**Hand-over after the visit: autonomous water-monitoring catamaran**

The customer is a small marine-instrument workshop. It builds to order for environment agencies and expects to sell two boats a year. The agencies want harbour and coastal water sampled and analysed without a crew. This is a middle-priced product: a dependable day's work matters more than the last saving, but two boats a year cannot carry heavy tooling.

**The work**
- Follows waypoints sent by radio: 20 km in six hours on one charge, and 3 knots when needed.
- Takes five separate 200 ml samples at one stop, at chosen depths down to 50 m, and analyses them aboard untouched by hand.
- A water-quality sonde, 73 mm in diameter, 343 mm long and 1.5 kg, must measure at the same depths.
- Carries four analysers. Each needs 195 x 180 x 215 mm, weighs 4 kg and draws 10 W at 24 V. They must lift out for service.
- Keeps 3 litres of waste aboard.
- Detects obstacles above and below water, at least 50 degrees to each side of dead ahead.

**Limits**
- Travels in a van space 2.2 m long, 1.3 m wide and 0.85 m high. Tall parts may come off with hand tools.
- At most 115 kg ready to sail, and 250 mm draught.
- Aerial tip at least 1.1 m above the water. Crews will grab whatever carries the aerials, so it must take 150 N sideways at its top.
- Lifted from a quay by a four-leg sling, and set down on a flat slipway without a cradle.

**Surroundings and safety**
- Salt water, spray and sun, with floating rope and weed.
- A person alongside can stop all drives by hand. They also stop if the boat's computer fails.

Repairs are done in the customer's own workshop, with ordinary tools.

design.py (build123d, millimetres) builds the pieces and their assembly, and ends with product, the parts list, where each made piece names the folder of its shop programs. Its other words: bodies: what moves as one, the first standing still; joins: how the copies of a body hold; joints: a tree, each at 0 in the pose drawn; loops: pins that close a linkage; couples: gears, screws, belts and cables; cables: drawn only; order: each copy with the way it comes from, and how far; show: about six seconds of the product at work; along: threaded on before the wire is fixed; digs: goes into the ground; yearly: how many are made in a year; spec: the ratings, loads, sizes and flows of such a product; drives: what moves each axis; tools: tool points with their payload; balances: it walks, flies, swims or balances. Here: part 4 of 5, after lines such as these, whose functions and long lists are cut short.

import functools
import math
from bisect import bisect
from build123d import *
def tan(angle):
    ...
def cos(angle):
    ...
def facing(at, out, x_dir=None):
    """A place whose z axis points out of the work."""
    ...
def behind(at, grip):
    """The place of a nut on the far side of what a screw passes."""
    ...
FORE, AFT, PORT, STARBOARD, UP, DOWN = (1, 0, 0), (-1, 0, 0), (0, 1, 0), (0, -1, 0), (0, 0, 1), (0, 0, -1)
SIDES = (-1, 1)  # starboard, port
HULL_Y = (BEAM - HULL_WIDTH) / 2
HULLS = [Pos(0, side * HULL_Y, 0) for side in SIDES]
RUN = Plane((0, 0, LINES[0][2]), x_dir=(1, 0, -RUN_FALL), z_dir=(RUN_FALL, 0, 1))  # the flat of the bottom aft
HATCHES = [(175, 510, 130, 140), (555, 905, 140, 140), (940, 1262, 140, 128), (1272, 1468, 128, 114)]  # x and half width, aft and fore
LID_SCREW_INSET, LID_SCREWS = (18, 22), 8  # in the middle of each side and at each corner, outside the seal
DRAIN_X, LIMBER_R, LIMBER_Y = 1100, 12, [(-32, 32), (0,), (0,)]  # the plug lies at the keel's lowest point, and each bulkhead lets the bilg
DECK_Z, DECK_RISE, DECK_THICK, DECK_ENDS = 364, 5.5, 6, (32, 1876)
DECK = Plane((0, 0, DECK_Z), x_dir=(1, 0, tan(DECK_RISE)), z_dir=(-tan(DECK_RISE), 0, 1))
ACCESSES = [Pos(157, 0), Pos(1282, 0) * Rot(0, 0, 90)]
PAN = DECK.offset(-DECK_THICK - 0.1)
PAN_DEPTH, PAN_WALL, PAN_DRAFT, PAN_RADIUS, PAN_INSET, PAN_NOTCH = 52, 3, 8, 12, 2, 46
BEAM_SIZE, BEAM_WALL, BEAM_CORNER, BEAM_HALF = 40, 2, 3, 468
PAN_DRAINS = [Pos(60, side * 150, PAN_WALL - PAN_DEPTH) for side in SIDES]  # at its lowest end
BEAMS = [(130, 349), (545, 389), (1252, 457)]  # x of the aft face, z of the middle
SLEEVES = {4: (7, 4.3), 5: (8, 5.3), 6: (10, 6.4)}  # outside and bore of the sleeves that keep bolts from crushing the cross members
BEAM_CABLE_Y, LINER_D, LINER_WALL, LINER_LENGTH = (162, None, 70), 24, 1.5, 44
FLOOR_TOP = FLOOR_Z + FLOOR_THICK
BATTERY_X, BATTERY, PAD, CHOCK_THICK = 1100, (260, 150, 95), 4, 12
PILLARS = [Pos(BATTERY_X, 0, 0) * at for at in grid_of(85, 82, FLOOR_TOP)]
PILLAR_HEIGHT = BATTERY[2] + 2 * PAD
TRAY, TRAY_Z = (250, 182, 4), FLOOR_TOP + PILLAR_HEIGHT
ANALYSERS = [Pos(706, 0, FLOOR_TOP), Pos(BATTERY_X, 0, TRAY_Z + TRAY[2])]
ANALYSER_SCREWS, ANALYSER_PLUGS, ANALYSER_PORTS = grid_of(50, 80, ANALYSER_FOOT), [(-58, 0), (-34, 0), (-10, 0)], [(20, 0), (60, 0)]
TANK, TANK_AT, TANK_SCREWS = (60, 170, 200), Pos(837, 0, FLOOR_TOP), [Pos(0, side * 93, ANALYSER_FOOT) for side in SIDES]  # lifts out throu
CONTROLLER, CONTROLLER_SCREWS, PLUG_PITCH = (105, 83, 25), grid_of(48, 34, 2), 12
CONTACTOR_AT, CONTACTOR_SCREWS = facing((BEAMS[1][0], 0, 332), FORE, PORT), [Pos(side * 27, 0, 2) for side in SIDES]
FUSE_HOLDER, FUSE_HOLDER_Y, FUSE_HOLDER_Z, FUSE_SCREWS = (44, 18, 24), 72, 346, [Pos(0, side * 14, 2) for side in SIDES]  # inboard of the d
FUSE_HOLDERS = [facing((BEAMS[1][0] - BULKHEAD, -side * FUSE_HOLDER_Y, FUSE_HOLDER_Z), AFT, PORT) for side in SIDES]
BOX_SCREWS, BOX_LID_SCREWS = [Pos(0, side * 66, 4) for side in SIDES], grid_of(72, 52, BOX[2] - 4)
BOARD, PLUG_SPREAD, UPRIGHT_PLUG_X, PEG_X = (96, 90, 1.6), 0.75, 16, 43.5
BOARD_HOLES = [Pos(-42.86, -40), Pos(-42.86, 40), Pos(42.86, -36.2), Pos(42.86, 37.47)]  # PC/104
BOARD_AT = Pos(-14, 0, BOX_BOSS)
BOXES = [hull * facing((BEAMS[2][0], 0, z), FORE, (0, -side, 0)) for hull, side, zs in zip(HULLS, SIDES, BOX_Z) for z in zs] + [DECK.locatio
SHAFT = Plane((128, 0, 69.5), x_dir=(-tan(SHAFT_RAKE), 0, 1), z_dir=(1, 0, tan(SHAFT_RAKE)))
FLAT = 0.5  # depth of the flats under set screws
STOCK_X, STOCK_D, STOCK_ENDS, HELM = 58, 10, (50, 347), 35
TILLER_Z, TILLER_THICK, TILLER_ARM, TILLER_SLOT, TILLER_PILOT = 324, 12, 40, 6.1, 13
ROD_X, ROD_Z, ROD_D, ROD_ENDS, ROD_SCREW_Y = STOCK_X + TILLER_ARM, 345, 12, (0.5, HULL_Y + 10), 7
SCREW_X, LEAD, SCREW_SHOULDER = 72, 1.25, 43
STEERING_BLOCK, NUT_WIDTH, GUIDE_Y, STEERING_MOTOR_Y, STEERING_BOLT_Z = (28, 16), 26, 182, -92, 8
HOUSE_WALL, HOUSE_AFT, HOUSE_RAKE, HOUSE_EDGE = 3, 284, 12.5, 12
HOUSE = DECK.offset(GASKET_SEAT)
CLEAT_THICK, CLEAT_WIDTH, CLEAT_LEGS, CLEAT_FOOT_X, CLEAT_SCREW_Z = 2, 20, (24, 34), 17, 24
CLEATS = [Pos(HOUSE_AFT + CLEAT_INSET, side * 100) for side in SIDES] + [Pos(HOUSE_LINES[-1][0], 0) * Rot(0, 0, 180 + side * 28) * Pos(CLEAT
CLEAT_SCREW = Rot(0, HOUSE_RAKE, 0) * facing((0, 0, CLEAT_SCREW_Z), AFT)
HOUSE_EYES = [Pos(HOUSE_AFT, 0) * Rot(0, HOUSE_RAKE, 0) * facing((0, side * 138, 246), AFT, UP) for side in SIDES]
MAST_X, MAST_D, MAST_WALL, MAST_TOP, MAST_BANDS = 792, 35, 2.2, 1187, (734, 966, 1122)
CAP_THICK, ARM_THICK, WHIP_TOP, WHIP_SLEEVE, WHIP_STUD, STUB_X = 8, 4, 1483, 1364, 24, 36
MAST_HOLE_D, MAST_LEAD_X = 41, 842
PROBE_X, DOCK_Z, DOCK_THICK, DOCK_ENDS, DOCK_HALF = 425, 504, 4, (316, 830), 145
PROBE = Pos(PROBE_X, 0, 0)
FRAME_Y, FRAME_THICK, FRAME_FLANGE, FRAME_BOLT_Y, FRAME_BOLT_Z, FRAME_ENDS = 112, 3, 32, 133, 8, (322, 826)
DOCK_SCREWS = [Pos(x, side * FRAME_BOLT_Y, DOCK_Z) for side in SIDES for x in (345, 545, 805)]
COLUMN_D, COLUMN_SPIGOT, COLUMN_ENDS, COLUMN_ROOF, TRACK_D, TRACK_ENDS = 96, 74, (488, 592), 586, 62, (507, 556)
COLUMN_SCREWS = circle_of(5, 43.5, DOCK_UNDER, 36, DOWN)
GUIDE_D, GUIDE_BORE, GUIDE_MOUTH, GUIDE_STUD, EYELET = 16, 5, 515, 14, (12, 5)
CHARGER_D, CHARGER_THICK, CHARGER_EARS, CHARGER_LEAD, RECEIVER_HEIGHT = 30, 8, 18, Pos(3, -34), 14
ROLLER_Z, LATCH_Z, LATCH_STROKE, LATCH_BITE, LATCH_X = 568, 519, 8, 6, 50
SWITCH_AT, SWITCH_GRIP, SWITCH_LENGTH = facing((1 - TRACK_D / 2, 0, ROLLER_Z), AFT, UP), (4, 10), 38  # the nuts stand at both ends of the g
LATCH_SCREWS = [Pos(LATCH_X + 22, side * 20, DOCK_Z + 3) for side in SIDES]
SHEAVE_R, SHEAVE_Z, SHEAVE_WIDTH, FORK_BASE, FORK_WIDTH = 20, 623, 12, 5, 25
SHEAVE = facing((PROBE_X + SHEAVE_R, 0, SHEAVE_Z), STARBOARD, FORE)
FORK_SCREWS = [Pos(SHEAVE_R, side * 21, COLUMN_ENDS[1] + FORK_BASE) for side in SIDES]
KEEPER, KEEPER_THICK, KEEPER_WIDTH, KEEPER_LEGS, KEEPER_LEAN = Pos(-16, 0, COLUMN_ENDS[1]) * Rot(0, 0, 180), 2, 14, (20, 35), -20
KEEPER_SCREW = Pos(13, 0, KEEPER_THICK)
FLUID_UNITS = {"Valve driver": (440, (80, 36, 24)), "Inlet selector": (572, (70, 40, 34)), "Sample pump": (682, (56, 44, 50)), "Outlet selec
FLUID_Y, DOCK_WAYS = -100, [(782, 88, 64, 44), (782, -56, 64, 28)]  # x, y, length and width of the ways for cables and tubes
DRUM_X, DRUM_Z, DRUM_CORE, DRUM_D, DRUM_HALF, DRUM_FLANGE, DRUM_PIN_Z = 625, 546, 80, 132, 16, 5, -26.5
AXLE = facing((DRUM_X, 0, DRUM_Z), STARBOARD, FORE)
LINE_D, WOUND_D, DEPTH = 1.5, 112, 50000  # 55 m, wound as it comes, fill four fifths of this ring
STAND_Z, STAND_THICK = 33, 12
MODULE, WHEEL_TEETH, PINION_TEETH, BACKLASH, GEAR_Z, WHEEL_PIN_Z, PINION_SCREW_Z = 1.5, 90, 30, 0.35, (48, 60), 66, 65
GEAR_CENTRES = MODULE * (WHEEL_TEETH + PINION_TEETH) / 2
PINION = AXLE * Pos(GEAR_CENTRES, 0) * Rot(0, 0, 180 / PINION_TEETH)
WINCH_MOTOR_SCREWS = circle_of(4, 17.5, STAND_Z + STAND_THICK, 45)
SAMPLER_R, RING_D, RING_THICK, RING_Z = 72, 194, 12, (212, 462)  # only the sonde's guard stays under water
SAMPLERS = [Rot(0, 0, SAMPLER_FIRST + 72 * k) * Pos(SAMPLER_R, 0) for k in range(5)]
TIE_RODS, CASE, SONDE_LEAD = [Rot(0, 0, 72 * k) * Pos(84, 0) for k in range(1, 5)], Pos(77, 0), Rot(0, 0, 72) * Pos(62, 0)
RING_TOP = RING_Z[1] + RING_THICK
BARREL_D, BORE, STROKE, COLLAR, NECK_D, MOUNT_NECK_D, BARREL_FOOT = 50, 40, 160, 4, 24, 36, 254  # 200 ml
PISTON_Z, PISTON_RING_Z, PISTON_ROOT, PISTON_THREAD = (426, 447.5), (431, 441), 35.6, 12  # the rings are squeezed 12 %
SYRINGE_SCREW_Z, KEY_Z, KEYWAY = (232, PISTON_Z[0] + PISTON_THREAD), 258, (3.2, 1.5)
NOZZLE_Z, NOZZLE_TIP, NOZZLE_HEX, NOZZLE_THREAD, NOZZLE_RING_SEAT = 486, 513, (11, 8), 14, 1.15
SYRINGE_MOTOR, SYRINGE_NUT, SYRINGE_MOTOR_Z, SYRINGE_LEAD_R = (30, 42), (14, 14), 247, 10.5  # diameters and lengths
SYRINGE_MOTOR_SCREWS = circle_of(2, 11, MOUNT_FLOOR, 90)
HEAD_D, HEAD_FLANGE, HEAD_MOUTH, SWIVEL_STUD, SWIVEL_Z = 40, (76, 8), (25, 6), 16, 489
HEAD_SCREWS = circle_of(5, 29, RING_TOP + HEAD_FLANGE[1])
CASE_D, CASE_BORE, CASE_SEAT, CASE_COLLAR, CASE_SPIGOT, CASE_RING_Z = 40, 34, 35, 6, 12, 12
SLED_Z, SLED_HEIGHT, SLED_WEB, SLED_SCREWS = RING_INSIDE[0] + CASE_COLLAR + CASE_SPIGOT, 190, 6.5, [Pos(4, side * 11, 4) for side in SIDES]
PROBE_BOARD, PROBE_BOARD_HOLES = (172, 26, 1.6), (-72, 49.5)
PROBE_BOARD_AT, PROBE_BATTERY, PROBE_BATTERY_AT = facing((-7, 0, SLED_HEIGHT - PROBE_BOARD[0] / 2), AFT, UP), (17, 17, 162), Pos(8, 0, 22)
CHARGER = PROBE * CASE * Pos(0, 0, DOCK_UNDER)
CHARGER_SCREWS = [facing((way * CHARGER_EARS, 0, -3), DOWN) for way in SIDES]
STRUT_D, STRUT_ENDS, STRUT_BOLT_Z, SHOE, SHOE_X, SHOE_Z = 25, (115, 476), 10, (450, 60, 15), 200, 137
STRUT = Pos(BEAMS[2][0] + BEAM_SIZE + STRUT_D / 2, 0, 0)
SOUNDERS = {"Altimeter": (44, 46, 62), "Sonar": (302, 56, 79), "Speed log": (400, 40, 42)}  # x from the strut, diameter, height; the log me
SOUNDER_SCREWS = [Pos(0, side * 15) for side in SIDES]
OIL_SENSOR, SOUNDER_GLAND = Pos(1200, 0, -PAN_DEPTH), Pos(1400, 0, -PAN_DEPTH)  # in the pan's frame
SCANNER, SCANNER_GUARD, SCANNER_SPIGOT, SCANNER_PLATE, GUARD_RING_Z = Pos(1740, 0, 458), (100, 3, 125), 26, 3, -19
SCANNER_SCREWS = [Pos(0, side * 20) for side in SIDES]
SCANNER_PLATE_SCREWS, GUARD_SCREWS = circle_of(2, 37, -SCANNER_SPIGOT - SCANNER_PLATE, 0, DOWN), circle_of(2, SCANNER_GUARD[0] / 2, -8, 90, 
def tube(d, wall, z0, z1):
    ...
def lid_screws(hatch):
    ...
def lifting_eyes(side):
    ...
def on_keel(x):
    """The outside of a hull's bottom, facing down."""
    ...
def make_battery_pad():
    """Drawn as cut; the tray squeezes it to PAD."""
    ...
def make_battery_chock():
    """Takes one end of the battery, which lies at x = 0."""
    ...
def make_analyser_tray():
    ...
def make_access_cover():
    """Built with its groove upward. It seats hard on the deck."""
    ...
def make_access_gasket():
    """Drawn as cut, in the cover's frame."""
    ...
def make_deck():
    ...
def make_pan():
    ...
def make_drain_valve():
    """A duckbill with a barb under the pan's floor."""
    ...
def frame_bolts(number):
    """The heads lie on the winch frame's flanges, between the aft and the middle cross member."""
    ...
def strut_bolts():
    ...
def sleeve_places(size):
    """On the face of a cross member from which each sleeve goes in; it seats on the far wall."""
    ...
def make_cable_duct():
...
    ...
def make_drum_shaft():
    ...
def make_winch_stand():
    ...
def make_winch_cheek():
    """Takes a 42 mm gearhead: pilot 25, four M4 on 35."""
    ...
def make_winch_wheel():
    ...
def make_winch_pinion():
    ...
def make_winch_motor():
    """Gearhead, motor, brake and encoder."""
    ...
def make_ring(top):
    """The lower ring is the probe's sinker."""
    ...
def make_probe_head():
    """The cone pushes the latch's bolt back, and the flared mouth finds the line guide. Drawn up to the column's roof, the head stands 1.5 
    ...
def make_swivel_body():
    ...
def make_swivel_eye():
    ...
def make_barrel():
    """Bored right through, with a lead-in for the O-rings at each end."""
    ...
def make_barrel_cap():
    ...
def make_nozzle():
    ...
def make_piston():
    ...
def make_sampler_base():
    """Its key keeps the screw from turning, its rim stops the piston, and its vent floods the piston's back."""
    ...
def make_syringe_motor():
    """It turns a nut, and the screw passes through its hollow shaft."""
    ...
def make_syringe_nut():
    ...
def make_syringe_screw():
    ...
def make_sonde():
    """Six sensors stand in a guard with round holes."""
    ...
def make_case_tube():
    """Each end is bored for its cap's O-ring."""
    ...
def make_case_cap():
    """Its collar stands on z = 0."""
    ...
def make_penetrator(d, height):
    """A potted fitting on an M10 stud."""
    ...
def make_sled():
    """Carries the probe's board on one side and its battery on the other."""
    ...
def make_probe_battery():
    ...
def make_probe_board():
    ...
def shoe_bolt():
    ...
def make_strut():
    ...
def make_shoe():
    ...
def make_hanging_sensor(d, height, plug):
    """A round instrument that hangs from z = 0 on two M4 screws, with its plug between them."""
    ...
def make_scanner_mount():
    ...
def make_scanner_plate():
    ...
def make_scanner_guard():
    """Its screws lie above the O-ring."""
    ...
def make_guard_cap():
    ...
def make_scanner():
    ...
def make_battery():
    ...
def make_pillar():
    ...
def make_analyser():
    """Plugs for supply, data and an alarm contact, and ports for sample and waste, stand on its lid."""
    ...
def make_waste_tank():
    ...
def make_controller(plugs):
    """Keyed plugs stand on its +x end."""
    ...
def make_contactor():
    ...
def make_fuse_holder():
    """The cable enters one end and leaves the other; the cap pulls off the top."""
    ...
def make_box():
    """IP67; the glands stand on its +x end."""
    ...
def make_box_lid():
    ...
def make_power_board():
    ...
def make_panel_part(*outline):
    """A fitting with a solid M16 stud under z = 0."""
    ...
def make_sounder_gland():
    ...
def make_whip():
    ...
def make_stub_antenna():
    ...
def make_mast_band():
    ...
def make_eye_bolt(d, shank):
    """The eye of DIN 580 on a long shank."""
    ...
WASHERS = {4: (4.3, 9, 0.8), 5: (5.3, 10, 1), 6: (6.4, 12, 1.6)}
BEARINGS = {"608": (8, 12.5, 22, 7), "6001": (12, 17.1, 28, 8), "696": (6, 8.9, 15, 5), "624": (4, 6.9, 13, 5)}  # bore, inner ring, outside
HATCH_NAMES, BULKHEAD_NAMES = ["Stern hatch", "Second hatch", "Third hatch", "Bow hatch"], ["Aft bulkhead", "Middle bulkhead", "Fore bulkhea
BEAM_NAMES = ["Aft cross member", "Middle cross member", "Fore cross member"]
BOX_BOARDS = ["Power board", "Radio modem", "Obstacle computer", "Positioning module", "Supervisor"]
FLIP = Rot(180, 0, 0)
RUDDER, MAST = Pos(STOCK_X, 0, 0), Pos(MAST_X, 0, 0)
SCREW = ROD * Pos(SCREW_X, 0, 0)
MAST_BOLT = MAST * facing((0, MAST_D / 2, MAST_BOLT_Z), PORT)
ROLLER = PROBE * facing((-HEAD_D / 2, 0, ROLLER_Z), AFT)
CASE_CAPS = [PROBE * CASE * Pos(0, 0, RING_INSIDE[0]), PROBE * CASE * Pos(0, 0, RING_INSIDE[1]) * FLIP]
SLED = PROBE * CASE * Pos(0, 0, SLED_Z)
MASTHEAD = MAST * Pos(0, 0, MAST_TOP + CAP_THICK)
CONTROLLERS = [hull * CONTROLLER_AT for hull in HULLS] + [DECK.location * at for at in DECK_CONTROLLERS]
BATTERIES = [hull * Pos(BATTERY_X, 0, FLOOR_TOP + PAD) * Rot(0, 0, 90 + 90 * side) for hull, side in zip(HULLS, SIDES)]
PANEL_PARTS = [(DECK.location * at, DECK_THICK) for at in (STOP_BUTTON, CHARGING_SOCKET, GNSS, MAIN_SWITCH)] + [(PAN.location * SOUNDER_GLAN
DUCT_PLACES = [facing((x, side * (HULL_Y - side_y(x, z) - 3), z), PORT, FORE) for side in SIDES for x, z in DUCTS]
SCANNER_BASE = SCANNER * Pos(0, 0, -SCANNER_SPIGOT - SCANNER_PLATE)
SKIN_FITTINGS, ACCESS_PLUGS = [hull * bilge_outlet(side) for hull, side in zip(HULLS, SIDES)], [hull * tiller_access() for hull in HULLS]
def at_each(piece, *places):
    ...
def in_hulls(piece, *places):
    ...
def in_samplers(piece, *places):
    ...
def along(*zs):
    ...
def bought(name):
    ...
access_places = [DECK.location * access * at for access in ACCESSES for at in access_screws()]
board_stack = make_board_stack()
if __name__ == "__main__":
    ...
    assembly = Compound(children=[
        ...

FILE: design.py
        *at_each(make_deck_wedge(), *wedge_places()),  # Deck wedge
        PAN.location * make_pan(),  # Pan-1
        *at_each(make_drain_valve(), *[PAN.location * at for at in PAN_DRAINS]),  # Drain valve
        DECK.location * make_deck(),  # Deck-1
        *at_each(make_access_cover(), *[DECK.location * at * FLIP for at in ACCESSES]),  # Access cover
        *at_each(make_access_gasket(), *[DECK.location * at * FLIP for at in ACCESSES]),  # Access gasket
        *at_each(bought("Access insert"), *access_places),  # Access insert
        *at_each(bought("Access screw"), *[at * Pos(0, 0, DECK_THICK) for at in access_places]),  # Access screw
        *at_each(make_cable_duct(), *DUCT_PLACES),  # Cable duct
        *at_each(make_duct_seal("Duct seal"), *DUCT_PLACES[::2]),  # Duct seal
        DUCT_PLACES[1] * make_duct_seal("Starboard duct seal"),  # Starboard duct seal-1
        DUCT_PLACES[3] * make_duct_seal("Port duct seal"),  # Port duct seal-1
        HOUSE.location * make_deckhouse(),  # Deckhouse-1
        DECK.location * make_deckhouse_gasket(),  # Deckhouse gasket-1
        *at_each(make_cleat(), *[DECK.location * at for at in CLEATS]),  # Cleat
        *at_each(bought("Cleat clinch nut"), *[behind(DECK.location * at * CLEAT_SCREW, CLEAT_THICK) for at in CLEATS]),  # Cleat clinch nut
        *at_each(bought("Cleat screw"), *[DECK.location * at * Pos(CLEAT_FOOT_X, 0, CLEAT_THICK) for at in CLEATS]),  # Cleat screw
        *at_each(bought("Cleat nut"), *[behind(DECK.location * at * Pos(CLEAT_FOOT_X, 0), DECK_THICK) for at in CLEATS]),  # Cleat nut
        *at_each(bought("Deckhouse screw"), *[DECK.location * at for at in house_screws()]),  # Deckhouse screw
        *at_each(make_eye_bolt(5, 12), *[HOUSE.location * at for at in HOUSE_EYES]),  # Deckhouse eye
        *at_each(bought("Deckhouse eye nut"), *[behind(HOUSE.location * at, HOUSE_WALL) for at in HOUSE_EYES]),  # Deckhouse eye nut
        PANEL_PARTS[0][0] * make_panel_part((24, 0), (24, 10), (14, 10), (14, 16), (32, 16), (32, 26, 5)),  # Stop button-1
        PANEL_PARTS[1][0] * make_panel_part((28, 0), (28, 4), (22, 4), (22, 16, 2)),  # Charging socket-1

        PANEL_PARTS[2][0] * make_panel_part((26, 0), (26, 6), (20, 8), (20, 38), (40, 58), (40, 70, 6)),  # Satellite antenna-1
        PANEL_PARTS[3][0] * make_panel_part((24, 0), (24, 3), (19, 5), (19, 8, 1)),  # Main switch-1
        PANEL_PARTS[4][0] * make_sounder_gland(),  # Sounder gland-1
        *at_each(bought("Panel nut"), *[behind(*part) for part in PANEL_PARTS]),  # Panel nut

        MAST * make_mast(),  # Mast-1
        MAST * make_mast_step(),  # Mast step-1
        MAST * make_mast_spigot(),  # Mast spigot-1
        MAST_BOLT * bought("Mast bolt"),  # Mast bolt-1
        behind(MAST_BOLT, MAST_D) * bought("Mast nut"),  # Mast nut-1
        MAST * Pos(0, 0, MAST_TOP) * make_mast_cap(),  # Mast cap-1
        MASTHEAD * make_antenna_arm(),  # Antenna arm-1
        MASTHEAD * Pos(0, 0, ARM_THICK) * make_whip(),  # Whip antenna-1
        MASTHEAD * Pos(STUB_X, 0, ARM_THICK) * make_stub_antenna(),  # Stub antenna-1
        MASTHEAD * Pos(STUB_X, 0) * FLIP * bought("Stub nut"),  # Stub nut-1
        *at_each(make_mast_band(), *[MAST * at for at in along(*MAST_BANDS)]),  # Mast band
        on_roof(MAST_X) * Pos(0, 0, 2.6) * make_grommet(0.95 * MAST_D, MAST_HOLE_D, 9, 52),  # Mast boot-1
        on_roof(MAST_LEAD_X) * Pos(0, 0, 1.2) * make_roof_socket(),  # Roof socket-1

        make_starboard_frame_side(),  # Starboard frame side-1
        make_port_frame_side(),  # Port frame side-1
        *at_each(bought("Frame bolt"), *frame_bolts(0), *frame_bolts(1)),  # Frame bolt
        *at_each(bought("Frame nut"), *[behind(at, BEAM_SIZE + FRAME_THICK) for at in frame_bolts(0) + frame_bolts(1)]),  # Frame nut
        *at_each(bought("Frame clinch nut"), *[behind(at, DOCK_THICK + FRAME_THICK) for at in DOCK_SCREWS]),  # Frame clinch nut
        PROBE * make_well(),  # Well-1
        PROBE * make_funnel(),  # Funnel-1
        make_dock_plate(),  # Dock plate-1
        *at_each(bought("Dock screw"), *DOCK_SCREWS),  # Dock screw
        PROBE * make_entry_column(),  # Entry column-1
        *at_each(bought("Column screw"), *[PROBE * at for at in COLUMN_SCREWS]),  # Column screw
        PROBE * make_line_guide(),  # Line guide-1
        PROBE * Pos(0, 0, GUIDE_MOUTH) * make_line_eyelet(),  # Line eyelet-1
        PROBE * Pos(0, 0, COLUMN_ENDS[1]) * bought("Guide nut"),  # Guide nut-1
        facing((PROBE_X + SHEAVE_R, 0, COLUMN_ENDS[1]), FORE, PORT) * make_sheave_fork(),  # Sheave fork-1
        *at_each(bought("Fork screw"), *[PROBE * at for at in FORK_SCREWS]),  # Fork screw
        PROBE * KEEPER * make_line_keeper(),  # Line keeper-1
        PROBE * KEEPER * KEEPER_SCREW * bought("Keeper screw"),  # Keeper screw-1
        SHEAVE * make_sheave(),  # Sheave-1
        SHEAVE * Pos(0, 0, -FORK_WIDTH / 2) * make_shoulder_screw(FORK_WIDTH),  # Sheave axle-1
        behind(SHEAVE, FORK_WIDTH / 2) * bought("Sheave nut"),  # Sheave nut-1
        *in_samplers(make_inlet_valve(), *along(DOCK_Z)),  # Inlet valve
        *in_samplers(make_valve_seal(), *along(DOCK_Z)),  # Valve seal
        *in_samplers(bought("Valve nut"), *along(DOCK_Z)),  # Valve nut
        PROBE * make_latch_solenoid(),  # Latch solenoid-1
        PROBE * facing((HEAD_D / 2 - LATCH_BITE, 0, LATCH_Z), FORE) * make_latch_bolt(),  # Latch bolt-1
        PROBE * SWITCH_AT * Pos(0, 0, -0.5) * make_dock_switch(),  # Dock switch-1
        *at_each(bought("Switch nut"), *[PROBE * SWITCH_AT * at for at in along(0, SWITCH_GRIP[1])]),  # Switch nut
        CHARGER * make_dock_charger(),  # Dock charger-1
        Pos(FLUID_UNITS["Valve driver"][0], FLUID_Y, DOCK_Z) * make_fluid_unit("Valve driver"),  # Valve driver-1
        Pos(FLUID_UNITS["Inlet selector"][0], FLUID_Y, DOCK_Z) * make_fluid_unit("Inlet selector"),  # Inlet selector-1
        Pos(FLUID_UNITS["Sample pump"][0], FLUID_Y, DOCK_Z) * make_fluid_unit("Sample pump"),  # Sample pump-1
        Pos(FLUID_UNITS["Outlet selector"][0], FLUID_Y, DOCK_Z) * make_fluid_unit("Outlet selector"),  # Outlet selector-1
        *at_each(bought("Unit screw"), *[PROBE * at for at in LATCH_SCREWS], *[at for name in FLUID_UNITS for at in fluid_screws(name)], *[CHARGER * at for at in CHARGER_SCREWS]),  # Unit screw

        AXLE * make_drum(),  # Drum-1
        AXLE * tube(WOUND_D, (WOUND_D - DRUM_CORE) / 2, -DRUM_HALF, DRUM_HALF),  # Line-1
        AXLE * make_drum_shaft(),  # Drum shaft-1
        *at_each(bought("Drum pin"), *[AXLE * facing((-17.5, 0, z), FORE) for z in (DRUM_PIN_Z, WHEEL_PIN_Z)]),  # Drum pin
        *at_each(bought("Drum bearing inner"), *[AXLE * turn * Pos(0, 0, STAND_Z) for turn in (Pos(), FLIP)]),  # Drum bearing inner
        *at_each(bought("Drum bearing outer"), *[AXLE * turn * Pos(0, 0, STAND_Z) for turn in (Pos(), FLIP)]),  # Drum bearing outer
        AXLE * make_winch_cheek(),  # Winch cheek-1
        AXLE * Rot(0, 180, 0) * make_winch_stand(),  # Winch stand-1
        *at_each(bought("Stand screw"), *stand_screws()),  # Stand screw
        AXLE * make_winch_wheel(),  # Winch wheel-1
        PINION * make_winch_pinion(),  # Winch pinion-1
        PINION * facing((6 - FLAT + 8, 0, PINION_SCREW_Z), FORE) * bought("Pinion screw"),  # Pinion screw-1
        AXLE * Pos(GEAR_CENTRES, 0) * make_winch_motor(),  # Winch motor-1
        PINION * make_output_shaft(12, STAND_Z - 11.9, PINION_SCREW_Z + 5, (GEAR_Z[1], PINION_SCREW_Z + 5)),  # Winch output-1
        *at_each(bought("Winch motor screw"), *[AXLE * Pos(GEAR_CENTRES, 0) * at for at in WINCH_MOTOR_SCREWS]),  # Winch motor screw

        PROBE * make_ring(False),  # Lower ring-1
        PROBE * make_ring(True),  # Upper ring-1
        *at_each(bought("Tie rod"), *[PROBE * at * Pos(0, 0, RING_TOP + 8) for at in TIE_RODS]),  # Tie rod
        *at_each(bought("Tie nut"), *[PROBE * at * end for end in (Pos(0, 0, RING_Z[0]) * FLIP, Pos(0, 0, RING_TOP)) for at in TIE_RODS]),  # Tie nut
        PROBE * make_probe_head(),  # Probe head-1
        *at_each(bought("Head washer"), *[PROBE * at for at in HEAD_SCREWS]),  # Head washer
        *at_each(bought("Head screw"), *[PROBE * at * Pos(0, 0, WASHERS[5][2]) for at in HEAD_SCREWS]),  # Head screw
        ROLLER * bought("Roller washer"),  # Roller washer-1
        ROLLER * Pos(0, 0, WASHERS[4][2]) * bought("Roller"),  # Roller-1
        ROLLER * Pos(0, 0, WASHERS[4][2] + BEARINGS["624"][3]) * bought("Roller screw"),  # Roller screw-1
        PROBE * Pos(0, 0, SWIVEL_Z) * make_swivel_body(),  # Swivel body-1
        PROBE * Pos(0, 0, SWIVEL_Z) * make_swivel_eye(),  # Swivel eye-1
        PROBE * make_sonde(),  # Sonde-1
        *in_samplers(make_barrel()),  # Barrel
        *in_samplers(make_barrel_cap()),  # Barrel cap
        *in_samplers(make_nozzle()),  # Nozzle
        *in_samplers(bought("Nozzle ring"), *along(NOZZLE_Z - NOZZLE_RING_SEAT / 2)),  # Nozzle ring
        *in_samplers(make_piston()),  # Piston
        *in_samplers(bought("Piston ring"), *along(*PISTON_RING_Z)),  # Piston ring
        *in_samplers(bought("Piston key"), facing((4.2 - KEYWAY[1], 0, KEY_Z), FORE)),  # Piston key
        *in_samplers(make_sampler_base()),  # Sampler base
        *in_samplers(make_syringe_motor()),  # Syringe motor
        *in_samplers(make_syringe_nut()),  # Syringe nut
        *in_samplers(make_syringe_screw()),  # Syringe screw
        *in_samplers(bought("Syringe motor screw"), *SYRINGE_MOTOR_SCREWS),  # Syringe motor screw
        PROBE * CASE * make_case_tube(),  # Case tube-1
        *at_each(make_case_cap(), *CASE_CAPS),  # Case cap
        *at_each(bought("Case ring"), *[at * Pos(0, 0, CASE_RING_Z) for at in CASE_CAPS]),  # Case ring
        behind(CASE_CAPS[0], RING_THICK) * make_penetrator(18, 10),  # Penetrator-1
        behind(CASE_CAPS[1], RING_THICK) * make_penetrator(NECK_D, RECEIVER_HEIGHT),  # Charging receiver-1
        SLED * make_sled(),  # Sled-1
        *at_each(bought("Sled screw"), *[SLED * at for at in SLED_SCREWS]),  # Sled screw
        SLED * PROBE_BOARD_AT * make_probe_board(),  # Probe board-1
        *at_each(bought("Probe board screw"), *[SLED * PROBE_BOARD_AT * Pos(x, 0, PROBE_BOARD[2]) for x in PROBE_BOARD_HOLES]),  # Probe board screw
        SLED * PROBE_BATTERY_AT * make_probe_battery(),  # Probe battery-1

        STRUT * make_strut(),  # Strut-1
        *at_each(bought("Strut bolt"), *strut_bolts()),  # Strut bolt
        *at_each(bought("Strut nut"), *[behind(at, BEAM_SIZE + STRUT_D) for at in strut_bolts()]),  # Strut nut
        STRUT * make_shoe(),  # Shoe-1
        STRUT * shoe_bolt() * bought("Shoe bolt"),  # Shoe bolt-1
        behind(STRUT * shoe_bolt(), SHOE[1]) * bought("Shoe nut"),  # Shoe nut-1
        STRUT * Pos(SOUNDERS["Speed log"][0], 0, SHOE_Z) * make_hanging_sensor(*SOUNDERS["Speed log"][1:], 22),  # Speed log-1
        STRUT * Pos(SOUNDERS["Altimeter"][0], 0, SHOE_Z) * make_hanging_sensor(*SOUNDERS["Altimeter"][1:], 22),  # Altimeter-1
        STRUT * Pos(SOUNDERS["Sonar"][0], 0, SHOE_Z) * make_hanging_sensor(*SOUNDERS["Sonar"][1:], 22),  # Sonar-1
        *at_each(bought("Sounder screw"), *[STRUT * Pos(x, 0, SHOE_Z + SHOE[2]) * at for x, _, _ in SOUNDERS.values() for at in SOUNDER_SCREWS]),  # Sounder screw
        PAN.location * OIL_SENSOR * make_hanging_sensor(60, 90, 8),  # Oil sensor-1
        *at_each(bought("Oil sensor screw"), *[PAN.location * OIL_SENSOR * at * Pos(0, 0, PAN_WALL) for at in SOUNDER_SCREWS]),  # Oil sensor screw
        SCANNER * make_scanner_mount(),  # Scanner mount-1
        SCANNER * Pos(0, 0, -SCANNER_SPIGOT) * make_scanner_plate(),  # Scanner plate-1
        *at_each(bought("Scanner plate screw"), *[SCANNER * at for at in SCANNER_PLATE_SCREWS]),  # Scanner plate screw
        SCANNER_BASE * make_scanner(),  # Laser scanner-1
        *at_each(bought("Scanner screw"), *[SCANNER_BASE * at * Pos(0, 0, SCANNER_PLATE) for at in SCANNER_SCREWS]),  # Scanner screw
        SCANNER * Pos(0, 0, GUARD_RING_Z) * bought("Guard ring"),  # Guard ring-1
        SCANNER * make_scanner_guard(),  # Scanner guard-1
        *at_each(bought("Guard screw"), *[SCANNER * at for at in GUARD_SCREWS]),  # Guard screw
        SCANNER * Pos(0, 0, -SCANNER_GUARD[2]) * make_guard_cap(),  # Guard cap-1

        *at_each(make_battery(), *BATTERIES),  # Battery
        *in_hulls(make_battery_pad(), Pos(BATTERY_X, 0, FLOOR_TOP), Pos(BATTERY_X, 0, TRAY_Z) * FLIP),  # Battery pad
        *in_hulls(make_battery_chock(), *[Pos(BATTERY_X, 0, FLOOR_TOP) * Rot(0, 0, turn) * Pos(BATTERY[0] / 2, 0) for turn in (0, 180)]),  # Battery chock
        *in_hulls(make_pillar(), *PILLARS),  # Pillar
        *in_hulls(make_analyser_tray(), Pos(BATTERY_X, 0, TRAY_Z)),  # Analyser tray
        *in_hulls(bought("Tray screw"), *[at * Pos(0, 0, PILLAR_HEIGHT + TRAY[2]) for at in PILLARS]),  # Tray screw
        *in_hulls(make_analyser(), *ANALYSERS),  # Analyser
        *in_hulls(make_waste_tank(), TANK_AT),  # Waste tank
        *in_hulls(bought("Floor screw"), *[ANALYSERS[0] * at for at in ANALYSER_SCREWS], *[TANK_AT * at for at in TANK_SCREWS]),  # Floor screw
        *in_hulls(bought("Analyser screw"), *[ANALYSERS[1] * at for at in ANALYSER_SCREWS]),  # Analyser screw
        *at_each(make_controller(4), *CONTROLLERS[:2]),  # Drive controller
        *at_each(make_controller(5), *CONTROLLERS[2:]),  # Axis controller
        *at_each(bought("Controller screw"), *[unit * at for unit in CONTROLLERS for at in CONTROLLER_SCREWS]),  # Controller screw
        *in_hulls(make_contactor(), CONTACTOR_AT),  # Contactor
        *in_hulls(bought("Contactor screw"), *[CONTACTOR_AT * at for at in CONTACTOR_SCREWS]),  # Contactor screw
        *at_each(make_fuse_holder(), *[hull * holder for hull, holder in zip(HULLS, FUSE_HOLDERS)]),  # Fuse holder
        *at_each(bought("Holder screw"), *[hull * holder * at for hull, holder in zip(HULLS, FUSE_HOLDERS) for at in FUSE_SCREWS]),  # Holder screw
        *at_each(make_box(), *BOXES),  # Box
        *at_each(make_box_lid(), *BOXES),  # Box lid
        *at_each(bought("Box screw"), *[box * at for box in BOXES for at in BOX_SCREWS]),  # Box screw
        *at_each(bought("Lid screw"), *[box * at for box in BOXES for at in BOX_LID_SCREWS]),  # Lid screw
        BOXES[0] * BOARD_AT * make_power_board(),  # Power board-1
        BOXES[1] * BOARD_AT * board_stack,  # Radio modem-1
        BOXES[2] * BOARD_AT * board_stack,  # Obstacle computer-1
        BOXES[3] * BOARD_AT * board_stack,  # Positioning module-1
        BOXES[4] * BOARD_AT * board_stack,  # Supervisor-1
        *at_each(bought("Board screw"), *[BOXES[0] * BOARD_AT * at * Pos(0, 0, BOARD[2]) for at in BOARD_HOLES]),  # Board screw
        *at_each(bought("Stack screw"), *[box * BOARD_AT * at * Pos(0, 0, 2 * BOARD[2] + 15) for box in BOXES[1:] for at in BOARD_HOLES]),  # Stack screw
    ])


# ================================================================ how it is joined and put together

def copies(name, count=1, group=0):
    """The copies of a piece that belong to one hull, sampler or box, which has count of them."""
    return [f"{name}-{group * count + k + 1}" for k in range(count)]


def one(name, group=0):
    return f"{name}-{group + 1}"


def ones(names, group=0):
    return [one(name, group) for name in names]


def out_of(at):
    return Plane(at).z_dir


def put(names, *moves):
    """A step; the moves, as (way, length), lead from the piece's place outward."""
    names = [names] if isinstance(names, str) else names
    if len(moves) == 1:
        return {"put": names, "from": list(Vector(moves[0][0])), "travel": moves[0][1]}
    return {"put": names, **({"path": [list(Vector(way) * length) for way, length in moves]} if moves else {})}


def group(name, *steps):
    return {"group": name, "steps": list(steps)}


SIDE_NAMES = ("starboard", "port")
HULL_TOPS, PROPELLERS = ones(["Starboard hull top", "Port hull top"]), ones(["Starboard propeller", "Port propeller"])
FRAME_SIDES, EYE_PAD_NAMES = ones(["Starboard frame side", "Port frame side"]), [[one("Stern pad", h), one(f"{side} bow pad")] for h, side in enumerate(("Starboard", "Port"))]
SEAM_STRAPS, DUCT_SEALS = ["Starboard seam strap", "Port seam strap"], ["Duct seal-1", "Starboard duct seal-1", "Duct seal-2", "Port duct seal-1"]
HATCH_SCREWS = LID_SCREWS * len(HATCHES)  # in each hull
AHEAD, ASTERN, OVER, ABOVE_DECK, BELOW_DECK = SHAFT.z_dir, -SHAFT.z_dir, SHAFT.x_dir, DECK.z_dir, -DECK.z_dir
LIFT = (UP, 620)


def hatch_covers(h):
    return ones(HATCH_NAMES[:3], h) + [one(("Bow hatch", "Tan hatch")[h])]


def box_steps(k):
    out = out_of(BOXES[k])
    return [group(f"box {k + 1}", put(one("Box", k)), put(one(BOX_BOARDS[k]), (out, 80)), put(copies("Stack screw", 4, k - 1) if k else copies("Board screw", 4), (out, 80)),
                  put(one("Box lid", k), (out, 40)), put(copies("Lid screw", 4, k), (out, 40)))]


def pad_steps(h, k):
    out = out_of(lifting_eyes(SIDES[h])[k])
    return [put(EYE_PAD_NAMES[h][k], (-out, 15), (DOWN, 400)), put(one("Eye nut", 2 * h + k), (-out, 20), (DOWN, 400))]


def hull_steps(h):
    side, name = SIDES[h], SIDE_NAMES[h]
    my = lambda piece: one(piece, h)
    mine = lambda piece, count: copies(piece, count, h)
    rings = [list(pair) for pair in zip(mine("Shaft bearing inner", 2), mine("Shaft bearing outer", 2))]
    places = [at for hatch in range(len(HATCHES)) for at in lid_screws(hatch)]
    return [
        group(f"{name} stern tube", put(my("Stern tube")), put(my("Stern bush"), (ASTERN, 40))),
        group(f"{name} carrier", put(my("Seal carrier")), *[put(seal, (AHEAD, 30)) for seal in mine("Lip seal", 2)]),
        group(f"{name} housing", put(my("Bearing housing")), put(f"@{name} carrier", (ASTERN, 30))),
        group(f"{name} shaft", put(my("Propeller shaft")), put(mine("Shaft clip", 2)[0], (-OVER, 30)), *[put(pair, (AHEAD, 50)) for pair in rings], put(mine("Shaft clip", 2)[1], (-OVER, 30))),
        group(f"{name} motor", put([my("Propulsion motor"), my("Propulsion output")]), put(my("Motor flange"), (ASTERN, 80)), put(mine("Gearhead screw", 4), (ASTERN, 50))),
        group(f"{name} rudder tube", put(my("Rudder tube")), put(mine("Rudder bush", 2)[0], (DOWN, 30)), put(mine("Rudder bush", 2)[1], (UP, 40)), put(my("Rudder seal"), (UP, 30))),
        group(f"{name} rudder", put(my("Rudder stock")), put(my("Rudder blade"), (DOWN, 120)), put(my("Blade pin"), (PORT, 30))),
        group(f"{name} rudder sensor", put(my("Sensor bracket")), put(my("Rudder sensor"), (DOWN, 30)), put(mine("Sensor screw", 2), (UP, 50))),
        *[group(f"{name} bulkhead {k + 1}", put(my(bulkhead)), put(mine("Backing bar", 3)[k], (AFT, 30))) for k, bulkhead in enumerate(BULKHEAD_NAMES)],
        group(f"{name} tray", put(my("Analyser tray")), put(mine("Battery pad", 2)[1], (DOWN, 20))),
        *box_steps(2 * h), *box_steps(2 * h + 1),
        group(f"{name} top", put(HULL_TOPS[h]), *[put(nut, (out_of(at), 30), (UP, 250)) for nut, at in zip(mine("Rivet nut", HATCH_SCREWS), places)],
              *pad_steps(h, 0), *pad_steps(h, 1), put(my("Skin fitting"), (out_of(SKIN_FITTINGS[h]), 80)), put(my("Hull nut"), (-out_of(SKIN_FITTINGS[h]), 40), (DOWN, 150)),
              put(one("Hull nut", 2 + h), (-out_of(ACCESS_PLUGS[h]), 15), (DOWN, 200)), put(my("Rod grommet"), ((0, side, 0), 30), (DOWN, 150))),
        group(f"{name} hull", put(my("Hull bottom")), put(my("Skeg"), (-RUN.z_dir, 200)), put(f"@{name} stern tube", (ASTERN, 420)), put(my("Motor bed"), (AHEAD, 10), LIFT),
              put(my("Drain nut"), LIFT), put(my("Drain plug"), (out_of(on_keel(DRAIN_X)), 200)), put(f"@{name} housing", (AHEAD, 30), LIFT), put(ones(SEAM_STRAPS, h), LIFT),
              put(my("Keel plate"), (-RUN.z_dir, 200)), put(my("Motor cooler"), (RUN.z_dir, 45), LIFT), put(my("Anode"), (-RUN.z_dir, 200)), put(my("Anode screw"), (-RUN.z_dir, 200)), put(my("Bilge pump"), LIFT),
              put([f"@{name} bulkhead {k}" for k in (1, 2)], LIFT), put(my("Floor"), LIFT), put(mine("Battery chock", 2), LIFT), put(f"@{name} bulkhead 3", LIFT),
              put(f"@{name} shaft", (AHEAD, 470), LIFT), put(my("Bearing retainer"), (AHEAD, 55), LIFT), put(mine("Retainer screw", 3), (AHEAD, 60), LIFT),
              put(my("Shaft coupling"), (AHEAD, 45), LIFT), put(f"@{name} motor", (AHEAD, 110), LIFT), put(mine("Flange screw", 4), (AHEAD, 140), LIFT),
              put(mine("Coupling screw", 2), (OVER, 40), LIFT), put(my("Drive pin"), (OVER, 25), (ASTERN, 200)),
              put(my("Rudder knee"), (UP, 20), (AFT, 15), LIFT), put(f"@{name} rudder tube", LIFT), put(my("Thrust washer"), LIFT), put(my("Tiller"), (AFT, 10), LIFT),
              put(f"@{name} rudder", (DOWN, 380)), put(my("Tiller screw"), (AFT, 20), LIFT), put(my("Rudder magnet"), LIFT),
              put(PROPELLERS[h], (ASTERN, 40), ((0, side, 0), 280)), put(my("Propeller nut"), (ASTERN, 15), ((0, side, 0), 280)),
              put(f"@{name} rudder sensor", LIFT), put(mine("Bracket screw", 2), (AFT, 20), LIFT),
              put(my("Drive controller"), (AFT, 30), LIFT), put(mine("Controller screw", 4), (AFT, 40), LIFT), put(my("Contactor"), (FORE, 20), LIFT), put(mine("Contactor screw", 2), (FORE, 70), LIFT),
              put(my("Fuse holder"), (AFT, 30), LIFT), put(mine("Holder screw", 2), (AFT, 40), LIFT),
              *[step for k in (2 * h, 2 * h + 1)[::side] for step in (put(f"@box {k + 1}", (FORE, 20), LIFT), put(copies("Box screw", 2, k), (FORE, 90), LIFT))],
              put(mine("Analyser", 2)[0], LIFT), put(my("Waste tank"), LIFT), put(mine("Floor screw", 6), LIFT), put(mine("Pillar", 4), LIFT), put(mine("Battery pad", 2)[0], LIFT),
              put(my("Battery"), LIFT), put(f"@{name} tray", LIFT), put(mine("Tray screw", 4), LIFT), put(mine("Analyser", 2)[1], LIFT), put(mine("Analyser screw", 4), LIFT),
              put(f"@{name} top", (UP, 420))),
    ]


def sampler_steps(k):
    my = lambda piece: one(piece, k)
    outward = Plane(SAMPLERS[k]).x_dir
    return [
        group(f"piston {k + 1}", put(my("Piston")), *[put(ring, (way, 30)) for ring, way in zip(copies("Piston ring", 2, k), (DOWN, UP))], put(my("Syringe screw"), (DOWN, 30))),
        group(f"plunger {k + 1}", put(my("Sampler base")), put([my("Syringe motor"), my("Syringe nut")], (DOWN, 50)), put(copies("Syringe motor screw", 2, k), (UP, 40)), put(f"@piston {k + 1}", (UP, 50)),
              put(my("Piston key"), (outward, 30))),
        group(f"sampler {k + 1}", put(my("Barrel")), put(my("Barrel cap"), (UP, 30)), put(my("Nozzle ring"), (UP, 30)), put(my("Nozzle"), (UP, 30)),
              put(f"@plunger {k + 1}", (DOWN, 220))),
    ]


def cross_member_steps(number):
    sleeves = [(one(f"M{size} sleeve", k), at) for size in SLEEVES for k, at in enumerate(sleeve_places(size)) if abs(at.position.X - BEAMS[number][0]) < 2 * BEAM_SIZE]
    by_face = {way: [name for name, at in sleeves if out_of(at).dot(Vector(way)) > 0] for way in (FORE, AFT)}
    by_face[FORE] += copies("Cable liner", 2, number // 2) if BEAM_CABLE_Y[number] else []
    return group(f"cross member {number + 1}", put(one(BEAM_NAMES[number])), *[put(names, (way, 50)) for way, names in by_face.items() if names])


def bearing_pair(name, k):
    return ones([f"{name} bearing inner", f"{name} bearing outer"], k)


ORDER = [
    *hull_steps(0), *hull_steps(1), *box_steps(4), *[cross_member_steps(number) for number in range(len(BEAMS))],
    group("lead screw", put("Steering screw-1"), put("Steering nut-1", (PORT, 80)), put(bearing_pair("Steering", 0), (STARBOARD, 50)), put(bearing_pair("Steering", 1), (PORT, 30)),
          put("Steering block-1", (STARBOARD, 50)), put("Steering block-2", (PORT, 30)), put("Steering coupling-1", (STARBOARD, 30)), put("Steering set screw-1", (FORE, 80))),
    group("steering motor", put(ones(["Steering motor", "Steering output"])), put("Steering motor plate-1", (PORT, 40)), put(copies("Steering motor screw", 2), (PORT, 40))),
    *[group(f"frame side {h + 1}", put(FRAME_SIDES[h]), put(copies("Frame clinch nut", 3, h), (DOWN, 20), ((0, SIDES[h], 0), 40))) for h in range(2)],
    group("scanner plate", put("Scanner plate-1"), put("Laser scanner-1", (DOWN, 30)), put(copies("Scanner screw", 2), (UP, 30))),
    group("guard", put("Scanner guard-1"), put("Guard cap-1", (DOWN, 20))),
    group("scanner", put("Scanner mount-1"), put("Guard ring-1", (DOWN, 30)), put("@scanner plate", (DOWN, 30)), put(copies("Scanner plate screw", 2), (DOWN, 110)), put("@guard", (DOWN, 140)),
          *[put(screw, (out_of(at), 30)) for screw, at in zip(copies("Guard screw", 2), GUARD_SCREWS)]),
    group("pan", put("Pan-1"), put(["Oil sensor-1", "Sounder gland-1"], (BELOW_DECK, 40)), put([*copies("Oil sensor screw", 2), "Panel nut-5", *copies("Drain valve", 2)], (ABOVE_DECK, 80)), put("@scanner", (DOWN, 40))),
    *[group(f"access cover {k + 1}", put(one("Access cover", k)), put(one("Access gasket", k), (BELOW_DECK, 20))) for k in range(2)],
    *[group(f"duct {k + 1}", put(one("Cable duct", k)), put(DUCT_SEALS[k], (PORT, 40))) for k in range(4)],
    group("shoe", put("Shoe-1"), put(ones(SOUNDERS), (DOWN, 40)), put(copies("Sounder screw", 6), (UP, 40))),
    *[group(f"cleat {k + 1}", put(one("Cleat", k)), put(one("Cleat clinch nut", k), (-out_of(DECK.location * at * CLEAT_SCREW), 40))) for k, at in enumerate(CLEATS)],
    group("deck", put("Deck-1"), put(["Deckhouse gasket-1", *ones(["Stop button", "Charging socket", "Satellite antenna", "Main switch"]), "@box 5", *copies("Axis controller", 2), *copies("Access insert", 16)], (ABOVE_DECK, 100)),
          put([f"@cleat {k + 1}" for k in range(4)], (ABOVE_DECK, 100)), put([*copies("Cleat screw", 4), *copies("Box screw", 2, 4), *copies("Controller screw", 8, 1)], (ABOVE_DECK, 120)),
          put([*copies("Cleat nut", 4), *copies("Panel nut", 4)], (BELOW_DECK, 40))),
    group("winch drum", put("Drum shaft-1"), put("Drum-1", (PORT, 90)), put("Drum pin-1", (FORE, 100)), {"put": ["Line-1"], "in_place": "wound"},
          put(bearing_pair("Drum", 0), (STARBOARD, 60)), put(bearing_pair("Drum", 1), (PORT, 30)), put("Winch cheek-1", (STARBOARD, 60)), put("Winch stand-1", (PORT, 30)),
          put(ones(["Winch motor", "Winch output"]), (PORT, 140)), put(copies("Winch motor screw", 4), (STARBOARD, 60)), put("Winch wheel-1", (STARBOARD, 40)), put("Drum pin-2", (AFT, 110)),
          put("Winch pinion-1", (STARBOARD, 40)), put("Pinion screw-1", (Plane(PINION).x_dir, 50))),
    group("line guide", put("Line guide-1"), put("Line eyelet-1", (DOWN, 20))),
    *[group(f"valve {k + 1}", put(one("Inlet valve", k)), put(one("Valve seal", k), (DOWN, 20))) for k in range(5)],
    group("column", put("Entry column-1"), put("Switch nut-1", (FORE, 32), (DOWN, 110)), put("Dock switch-1", (AFT, 50)), put("Switch nut-2", (AFT, 50)),
          put("@line guide", (DOWN, 130)), put("Guide nut-1", (UP, 30)),
          put("Sheave fork-1", (UP, 30)), put(copies("Fork screw", 2), (UP, 80)), put("Sheave-1", (UP, 50)), put("Sheave axle-1", (STARBOARD, 70)), put("Sheave nut-1", (PORT, 50)),
          put("Line keeper-1", (AFT, 40), (UP, 60)), put("Keeper screw-1", (UP, 80))),
    group("dock", put("Dock plate-1"), put([*[f"@valve {k + 1}" for k in range(5)], "Dock charger-1"], (DOWN, 50)), put(copies("Valve nut", 5), (UP, 50)), put(["@column", "@winch drum", *ones(FLUID_UNITS)], (UP, 160)),
          put([*copies("Column screw", 5), *copies("Stand screw", 5), *copies("Unit screw", 2, 5)], (DOWN, 60)), put(ones(["Latch solenoid", "Latch bolt"]), (FORE, 35), (UP, 160)), put(copies("Unit screw", 10), (UP, 160))),
    *[step for k in range(5) for step in sampler_steps(k)],
    group("sled", put("Case cap-1"), put("Case ring-1", (UP, 30)), put("Penetrator-1", (DOWN, 30)), put("Sled-1", (UP, 30)), put(copies("Sled screw", 2), (UP, 220)),
          put("Probe board-1", (AFT, 30)), put(copies("Probe board screw", 2), (AFT, 30)), put("Probe battery-1", (FORE, 30))),
    group("case top", put("Case cap-2"), put("Case ring-2", (DOWN, 30)), put("Charging receiver-1", (UP, 30))),
    group("case", put("Case tube-1"), put("@sled", (DOWN, 230)), put("@case top", (UP, 30))),
    group("head", put("Probe head-1"), put(ones(["Swivel body", "Swivel eye"]), (UP, 130))),
    group("probe", put("Lower ring-1"), put("Sonde-1", (UP, 120)), put(["@case", *[f"@sampler {k + 1}" for k in range(5)]], (UP, 320)), put("Upper ring-1", (UP, 70)),
          put(copies("Tie rod", 4), (UP, 330)), put(copies("Tie nut", 4), (DOWN, 100)), put(copies("Tie nut", 4, 1), (UP, 60)), put("@head", (UP, 60)),
          put(copies("Head washer", 5), (UP, 140)), put(copies("Head screw", 5), (UP, 140)),
          *[put(one(name), (AFT, 100)) for name in ("Roller washer", "Roller", "Roller screw")]),
    group("deckhouse", put("Deckhouse-1"), put(copies("Deckhouse eye", 2), (out_of(HOUSE.location * HOUSE_EYES[0]), 100)),
          put(copies("Deckhouse eye nut", 2), (-out_of(HOUSE.location * HOUSE_EYES[0]), 25), (DOWN, 330)), put(["Mast boot-1", "Roof socket-1"], (UP, 100))),
    group("antenna arm", put("Antenna arm-1"), put("Stub antenna-1", (UP, 30)), put("Stub nut-1", (DOWN, 30))),
    group("mast", put("Mast-1"), put("Mast cap-1", (UP, 40)), put("@antenna arm", (UP, 40)), put("Whip antenna-1", (UP, 160)), {"put": copies("Mast band", 3), "in_place": "tied"}),

    put("@cross member 1"), put("@lead screw", (AFT, 40)), put("@steering motor", (STARBOARD, 20), (AFT, 20), (UP, 60)), put(copies("Rod guide", 2), (AFT, 60)), put(copies("Steering bolt", 10), (FORE, 80)),
    put("Steering set screw-2", (FORE, 10), (UP, 50)), put(["@frame side 1", "@frame side 2"], (FORE, 60)), put("@cross member 2", (FORE, 40), (DOWN, 100)),
    put(copies("Frame bolt", 4), (FORE, 70), (UP, 50), (UP, 150)), put(copies("Frame bolt", 4, 1), (AFT, 70), (DOWN, 120)), put(copies("Frame nut", 4), (AFT, 12), (UP, 200)), put(copies("Frame nut", 4, 1), (FORE, 20), (DOWN, 120)),
    put("@pan", (DOWN, 320)), put("@cross member 3", (UP, 120)), put("Strut-1", (UP, 440)), put(copies("Strut bolt", 2), (AFT, 85), (UP, 120)), put(copies("Strut nut", 2), (FORE, 15), (UP, 120)),
    *[put(one("Cross rod", h), ((0, side, 0), 500)) for h, side in enumerate(SIDES)], put(copies("Rod screw", 2), (UP, 220)), put(["Well-1", "Mast step-1"], (UP, 240)), put("Mast spigot-1", (UP, 170)), put("Funnel-1", (DOWN, 220)),
    *[put([f"@duct {2 * h + k}" for k in (1, 2)], ((0, side, 0), 300)) for h, side in enumerate(SIDES)],
    *[put(f"@{name} hull", ((0, side, 0), 360)) for name, side in zip(SIDE_NAMES, SIDES)],
    put(copies("Beam washer", 12), (FORE, 70), LIFT), put(copies("Beam bolt", 12), (FORE, 104), LIFT),
    put([*copies("Tiller pin", 2), *copies("Deck wedge", 6)], LIFT), put(copies("Access plug", 2), (out_of(ACCESS_PLUGS[0]), 30), LIFT),
    put("@deck", (UP, 420)), *[put(one("Lifting eye", 2 * h + k), (out_of(at), 35), LIFT) for h, side in enumerate(SIDES) for k, at in enumerate(lifting_eyes(side))],
    put("@dock", (UP, 280)), put(copies("Dock screw", 6), (UP, 280)), put("@shoe", (DOWN, 200)), put("Shoe bolt-1", (PORT, 85), (DOWN, 200)), put("Shoe nut-1", (STARBOARD, 20), (DOWN, 200)),
    put("Anode-3", (DOWN, 200)), put("Anode screw-3", (DOWN, 200)), {**put("@probe", (DOWN, 640)), "aside": {"Latch bolt-1": [LATCH_STROKE, 0, 0]}},
    put("@deckhouse", (UP, 860)), *[put(one("Deckhouse screw", k), (out_of(DECK.location * at), 20), (UP, 860)) for k, at in enumerate(house_screws())],
    put("@mast", (UP, 200)), put("Mast bolt-1", (PORT, 600)), put("Mast nut-1", (STARBOARD, 600)),
    put(["@access cover 1", "@access cover 2"], (ABOVE_DECK, 10), (UP, 1100)), put(copies("Access screw", 16), (ABOVE_DECK, 20), (UP, 1100)),
    put([one(f"{name} seal", h) for h in range(2) for name in HATCH_NAMES], (UP, 1100)), put(hatch_covers(0) + hatch_covers(1), (UP, 1100)),
    *[put([one("Hatch screw", k), one("Hatch screw", k + HATCH_SCREWS)], (out_of(at), 30), (UP, 1100)) for k, at in enumerate(at for hatch in range(len(HATCHES)) for at in lid_screws(hatch))],
]


def joined(how, *pairs):
    return [[a, b, how] for a, b in pairs]


def hull_joins(h):
    """The fillets of sealant round what passes a shell are left out."""
    my = lambda piece: one(piece, h)
    mine = lambda piece, count: copies(piece, count, h)
    bottom, top, bulkheads = my("Hull bottom"), HULL_TOPS[h], ones(BULKHEAD_NAMES, h)
    return [
        *joined("glue", (bottom, top), ("Deck-1", top), *[(piece, bottom) for piece in (*bulkheads, *ones(["Skeg", "Motor bed", "Rudder knee", "Rudder tube", "Keel plate", "Drain nut", "Bilge pump"], h))],
                *[(strap, shell) for strap in ones(SEAM_STRAPS, h) for shell in (bottom, top)], *[(piece, top) for piece in (*bulkheads, one("Hull nut", 2 + h))], *zip(mine("Eye nut", 2), EYE_PAD_NAMES[h]),
                *zip(mine("Backing bar", 3), bulkheads), *[(my("Floor"), piece) for piece in bulkheads[1:]], *[(piece, top) for piece in (*ones(BEAM_NAMES), *mine("Cable duct", 2))],
                *[(duct, "Pan-1") for duct in mine("Cable duct", 2)], *[(piece, top) for piece in (*ones([f"{name} seal" for name in HATCH_NAMES], h), *EYE_PAD_NAMES[h])],
                *[(my(a), my(b)) for a, b in (("Stern tube", "Skeg"), ("Stern bush", "Stern tube"), ("Seal carrier", "Stern tube"), ("Bearing housing", "Seal carrier"), ("Bearing housing", "Motor bed"),
                                              ("Motor cooler", "Keel plate"), ("Rudder knee", "Aft bulkhead"), ("Rudder tube", "Rudder knee"), ("Rudder blade", "Rudder stock"), ("Rudder magnet", "Rudder stock"))],
                *zip(mine("Battery pad", 2), ones(["Floor", "Analyser tray"], h)), *[(chock, my("Floor")) for chock in mine("Battery chock", 2)]),
        *joined("press", *[(seal, my("Seal carrier")) for seal in mine("Lip seal", 2)], *[(piece, my("Rudder tube")) for piece in (*mine("Rudder bush", 2), my("Rudder seal"))],
                (my("Drive pin"), my("Propeller shaft")), *zip(DUCT_SEALS[2 * h:], mine("Cable duct", 2)), (my("Drain valve"), "Pan-1"), (my("Blade pin"), my("Rudder stock")), (my("Rod grommet"), top),
                *[(nut, FRAME_SIDES[h]) for nut in mine("Frame clinch nut", 3)], (my("Steering bearing inner"), "Steering screw-1"), (my("Steering bearing outer"), my("Steering block")),
                (my("Drum bearing inner"), "Drum shaft-1"), (my("Drum bearing outer"), one(("Winch cheek", "Winch stand")[h])), (my("Drum pin"), "Drum shaft-1")),
        *joined("crimp", *[(nut, top) for nut in mine("Rivet nut", HATCH_SCREWS)]),
    ]


JOINS = [
    *hull_joins(0), *hull_joins(1),
    *joined("glue", *[(one(a), one(b)) for a, b in (("Deck", "Pan"), ("Well", "Pan"), ("Scanner mount", "Pan"), ("Guard cap", "Scanner guard"), ("Deckhouse gasket", "Deck"),
                                                    ("Mast cap", "Mast"), ("Mast boot", "Deckhouse"), ("Roof socket", "Deckhouse"), ("Funnel", "Well"), ("Mast step", "Pan"), ("Mast step", "Deck"),
                                                    ("Mast spigot", "Mast step"), ("Line eyelet", "Line guide"))],
            *zip(copies("Access gasket", 2), copies("Access cover", 2)), *[(one("Cable liner", k), one(BEAM_NAMES[k // 2 * 2])) for k in range(4)],
            *[(one("Deck wedge", k), piece) for k in range(6) for piece in (one(BEAM_NAMES[k // 2]), "Deck-1")], *zip(copies("Barrel cap", 5), copies("Barrel", 5))),
    *joined("glue", ("Probe battery-1", "Sled-1")),  # by double-sided tape, which peels off
    *joined("press", *zip(copies("Cleat clinch nut", 4), copies("Cleat", 4)), *zip(copies("Valve seal", 5), copies("Inlet valve", 5)), *zip(copies("Piston key", 5), copies("Sampler base", 5))),
    *joined("press", *[(insert, "Deck-1") for insert in copies("Access insert", 16)]),  # knurled, and pressed in hot; the knurl is not drawn
    *joined("tie", *[(band, "Mast-1") for band in copies("Mast band", 3)]),
    *joined("linked", ("Line-1", "Drum-1")),
]

BODIES = {
    "boat": ["Deck-1"],
    **{f"{name} shaft": [*ones(["Propeller shaft", "Shaft coupling", "Propulsion output", "Drive pin", "Propeller nut"], h), PROPELLERS[h],
                         *[copy for piece in ("Shaft bearing inner", "Shaft clip", "Coupling screw") for copy in copies(piece, 2, h)]] for h, name in enumerate(SIDE_NAMES)},
    **{f"{name} rudder": ones(["Rudder stock", "Rudder blade", "Blade pin", "Tiller", "Tiller screw", "Rudder magnet"], h) for h, name in enumerate(SIDE_NAMES)},
    "cross rod": ["Steering nut-1", *copies("Cross rod", 2), *copies("Rod screw", 2), *copies("Tiller pin", 2)],
    "steering screw": [*ones(["Steering screw", "Steering coupling", "Steering output"]), *copies("Steering bearing inner", 2), *copies("Steering set screw", 2)],
    "drum": [*ones(["Drum", "Line", "Drum shaft", "Winch wheel"]), *copies("Drum pin", 2), *copies("Drum bearing inner", 2)],
    "winch rotor": ones(["Winch pinion", "Pinion screw", "Winch output"]),
    "sheave": ["Sheave-1"], "latch bolt": ["Latch bolt-1"], "line end": ["Swivel eye-1"],
    "probe": [copy for piece, count in {
        "Lower ring": 1, "Upper ring": 1, "Tie rod": 4, "Tie nut": 8, "Probe head": 1, "Head screw": 5, "Head washer": 5, "Roller washer": 1, "Roller": 1, "Roller screw": 1, "Swivel body": 1, "Sonde": 1, "Barrel": 5,
        "Barrel cap": 5, "Nozzle": 5, "Nozzle ring": 5, "Sampler base": 5, "Piston key": 5, "Syringe motor": 5, "Syringe motor screw": 10, "Case tube": 1, "Case cap": 2, "Case ring": 2, "Penetrator": 1, "Charging receiver": 1,
        "Sled": 1, "Sled screw": 2, "Probe board": 1, "Probe board screw": 2, "Probe battery": 1}.items() for copy in copies(piece, count)],
    **{f"piston {k + 1}": [*ones(["Piston", "Syringe screw"], k), *copies("Piston ring", 2, k)] for k in range(5)},
    **{f"syringe screw {k + 1}": [one("Syringe nut", k)] for k in range(5)},
}


def joint(name, kind, on, moves, at, axis, **words):
    return {"name": name, "type": kind, "on": on, "moves": moves, "at": list(at.position), "axis": list(Vector(axis)), **words}


LINE_PER_DEGREE = math.radians((DRUM_CORE + WOUND_D) / 4)
JOINTS = [
    *[joint(f"{name} propeller", "hinge", "boat", f"{name} shaft", hull * SHAFT.location, AHEAD) for name, hull in zip(SIDE_NAMES, HULLS)],
    *[joint(f"{name} rudder", "hinge", "boat", f"{name} rudder", hull * RUDDER * Pos(0, 0, TILLER_Z), UP, range=[-HELM, HELM]) for name, hull in zip(SIDE_NAMES, HULLS)],
    joint("cross rod", "slide", "boat", "cross rod", Pos(ROD_X, 0, ROD_Z), PORT, range=[NUT_WIDTH / 2 - SCREW_SHOULDER, SCREW_SHOULDER - NUT_WIDTH / 2]),
    joint("steering screw", "hinge", "boat", "steering screw", SCREW, PORT),
    joint("winch", "hinge", "boat", "drum", AXLE, STARBOARD, range=[0, DEPTH / LINE_PER_DEGREE], after={"latch": LATCH_STROKE}),
    joint("winch rotor", "hinge", "boat", "winch rotor", PINION, STARBOARD),
    joint("sheave", "hinge", "boat", "sheave", SHEAVE, STARBOARD, holds_by="load"),  # the line turns it
    joint("latch", "slide", "boat", "latch bolt", PROBE * Pos(LATCH_X, 0, LATCH_Z), FORE, range=[0, LATCH_STROKE]),
    joint("depth", "cord", "boat", "line end", PROBE * Pos(0, 0, SHEAVE_Z), DOWN, range=[0, DEPTH], after={"latch": LATCH_STROKE}),
    joint("probe alignment", "hinge", "line end", "probe", PROBE * Pos(0, 0, SWIVEL_Z), UP, holds_by="load", after={"latch": LATCH_STROKE, "winch": 180}),
    *[joint(f"syringe {k + 1}", "slide", "probe", f"piston {k + 1}", PROBE * at * Pos(0, 0, KEY_Z), DOWN, range=[0, STROKE]) for k, at in enumerate(SAMPLERS)],
    *[joint(f"syringe screw {k + 1}", "hinge", "probe", f"syringe screw {k + 1}", PROBE * at * Pos(0, 0, SYRINGE_MOTOR_Z), UP) for k, at in enumerate(SAMPLERS)],
]

# ================================================================ cables
# Each box is wired on the bench: its leads end outside the glands in keyed plugs, which are joined through the hatches.
# Plugs, service loops and the ties that hold the cables along the walls are left out

POWER, BUS, SIGNAL, COAX = (7, "#c0281e rubber"), (6, "black rubber"), (4, "#70757c rubber"), (3.5, "black rubber")  # 2 x 2.5; up to 4 x 0.75 with two data pairs; up to 8 x 0.14 or 2 x 0.5 mm2
MOTOR_LEAD = (8, "#e07b1e rubber")  # three phases of 1.5 mm2, and five screened cores for the Hall sensors
WINCH_LEAD = (8, "#e07b1e rubber")  # three phases and the brake's pair of 0.5 mm2, and ten screened cores for Hall sensors and encoder
STEERING_LEAD = (5, "#e07b1e rubber")  # three phases of 0.25 mm2, and eight cores for Hall sensors and encoder
PROBE_LEAD = (3, "black rubber")  # five cores: a motor's pair and its encoder, or the sonde's supply and RS-232
HOSE, BILGE_HOSE, LEAD_WIRE, BEND = (3.2, "white plastic"), (12, "white plastic"), (2, "black rubber"), 3.5  # bends in diameters


def cable(kind, *corners, body="boat"):
    """Straight runs from corner to corner, with a bend at each."""
    d, finish = kind
    corners = [Vector(corner) for corner in corners]
    ways = [(b - a).normalized() for a, b in zip(corners, corners[1:])]
    through = [(corners[0], ways[0])]
    for corner, a, b in zip(corners[1:], ways, ways[1:]):
        turn = a.get_angle(b) / 2
        reach, rise = BEND * d * tan(turn), BEND * d * (1 / cos(turn) - 1)
        through += [(corner - a * reach, a), (corner + (b - a).normalized() * rise, (a + b).normalized()), (corner + b * reach, b)] if turn > 1 else [(corner, b)]
    return {"d": d, "finish": finish, "through": [[body, [round(v, 2) for v in at], [round(v, 3) for v in way]] for at, way in [*through, (corners[-1], ways[-1])]]}


def hanging(kind, *points):
    """A free cable in a fair curve, which leaves and enters its plugs straight down."""
    points = [Vector(point) for point in points]
    ways = [Vector(DOWN), *[(b - a).normalized() for a, b in zip(points, points[2:])], Vector(DOWN)]
    return {"d": kind[0], "finish": kind[1], "through": [["boat", [round(v, 2) for v in at], [round(v, 3) for v in way]] for at, way in zip(points, ways)]}


def spot(frame, x, y, z):
    return (frame * Pos(x, y, z)).position


def in_hull(h, *corners):
    """Corners as x, inboard of the hull's centreline, z."""
    return [(x, SIDES[h] * (HULL_Y - inboard), z) for x, inboard, z in corners]


def on_deck(*corners):
    return [spot(DECK.location, *corner) for corner in corners]
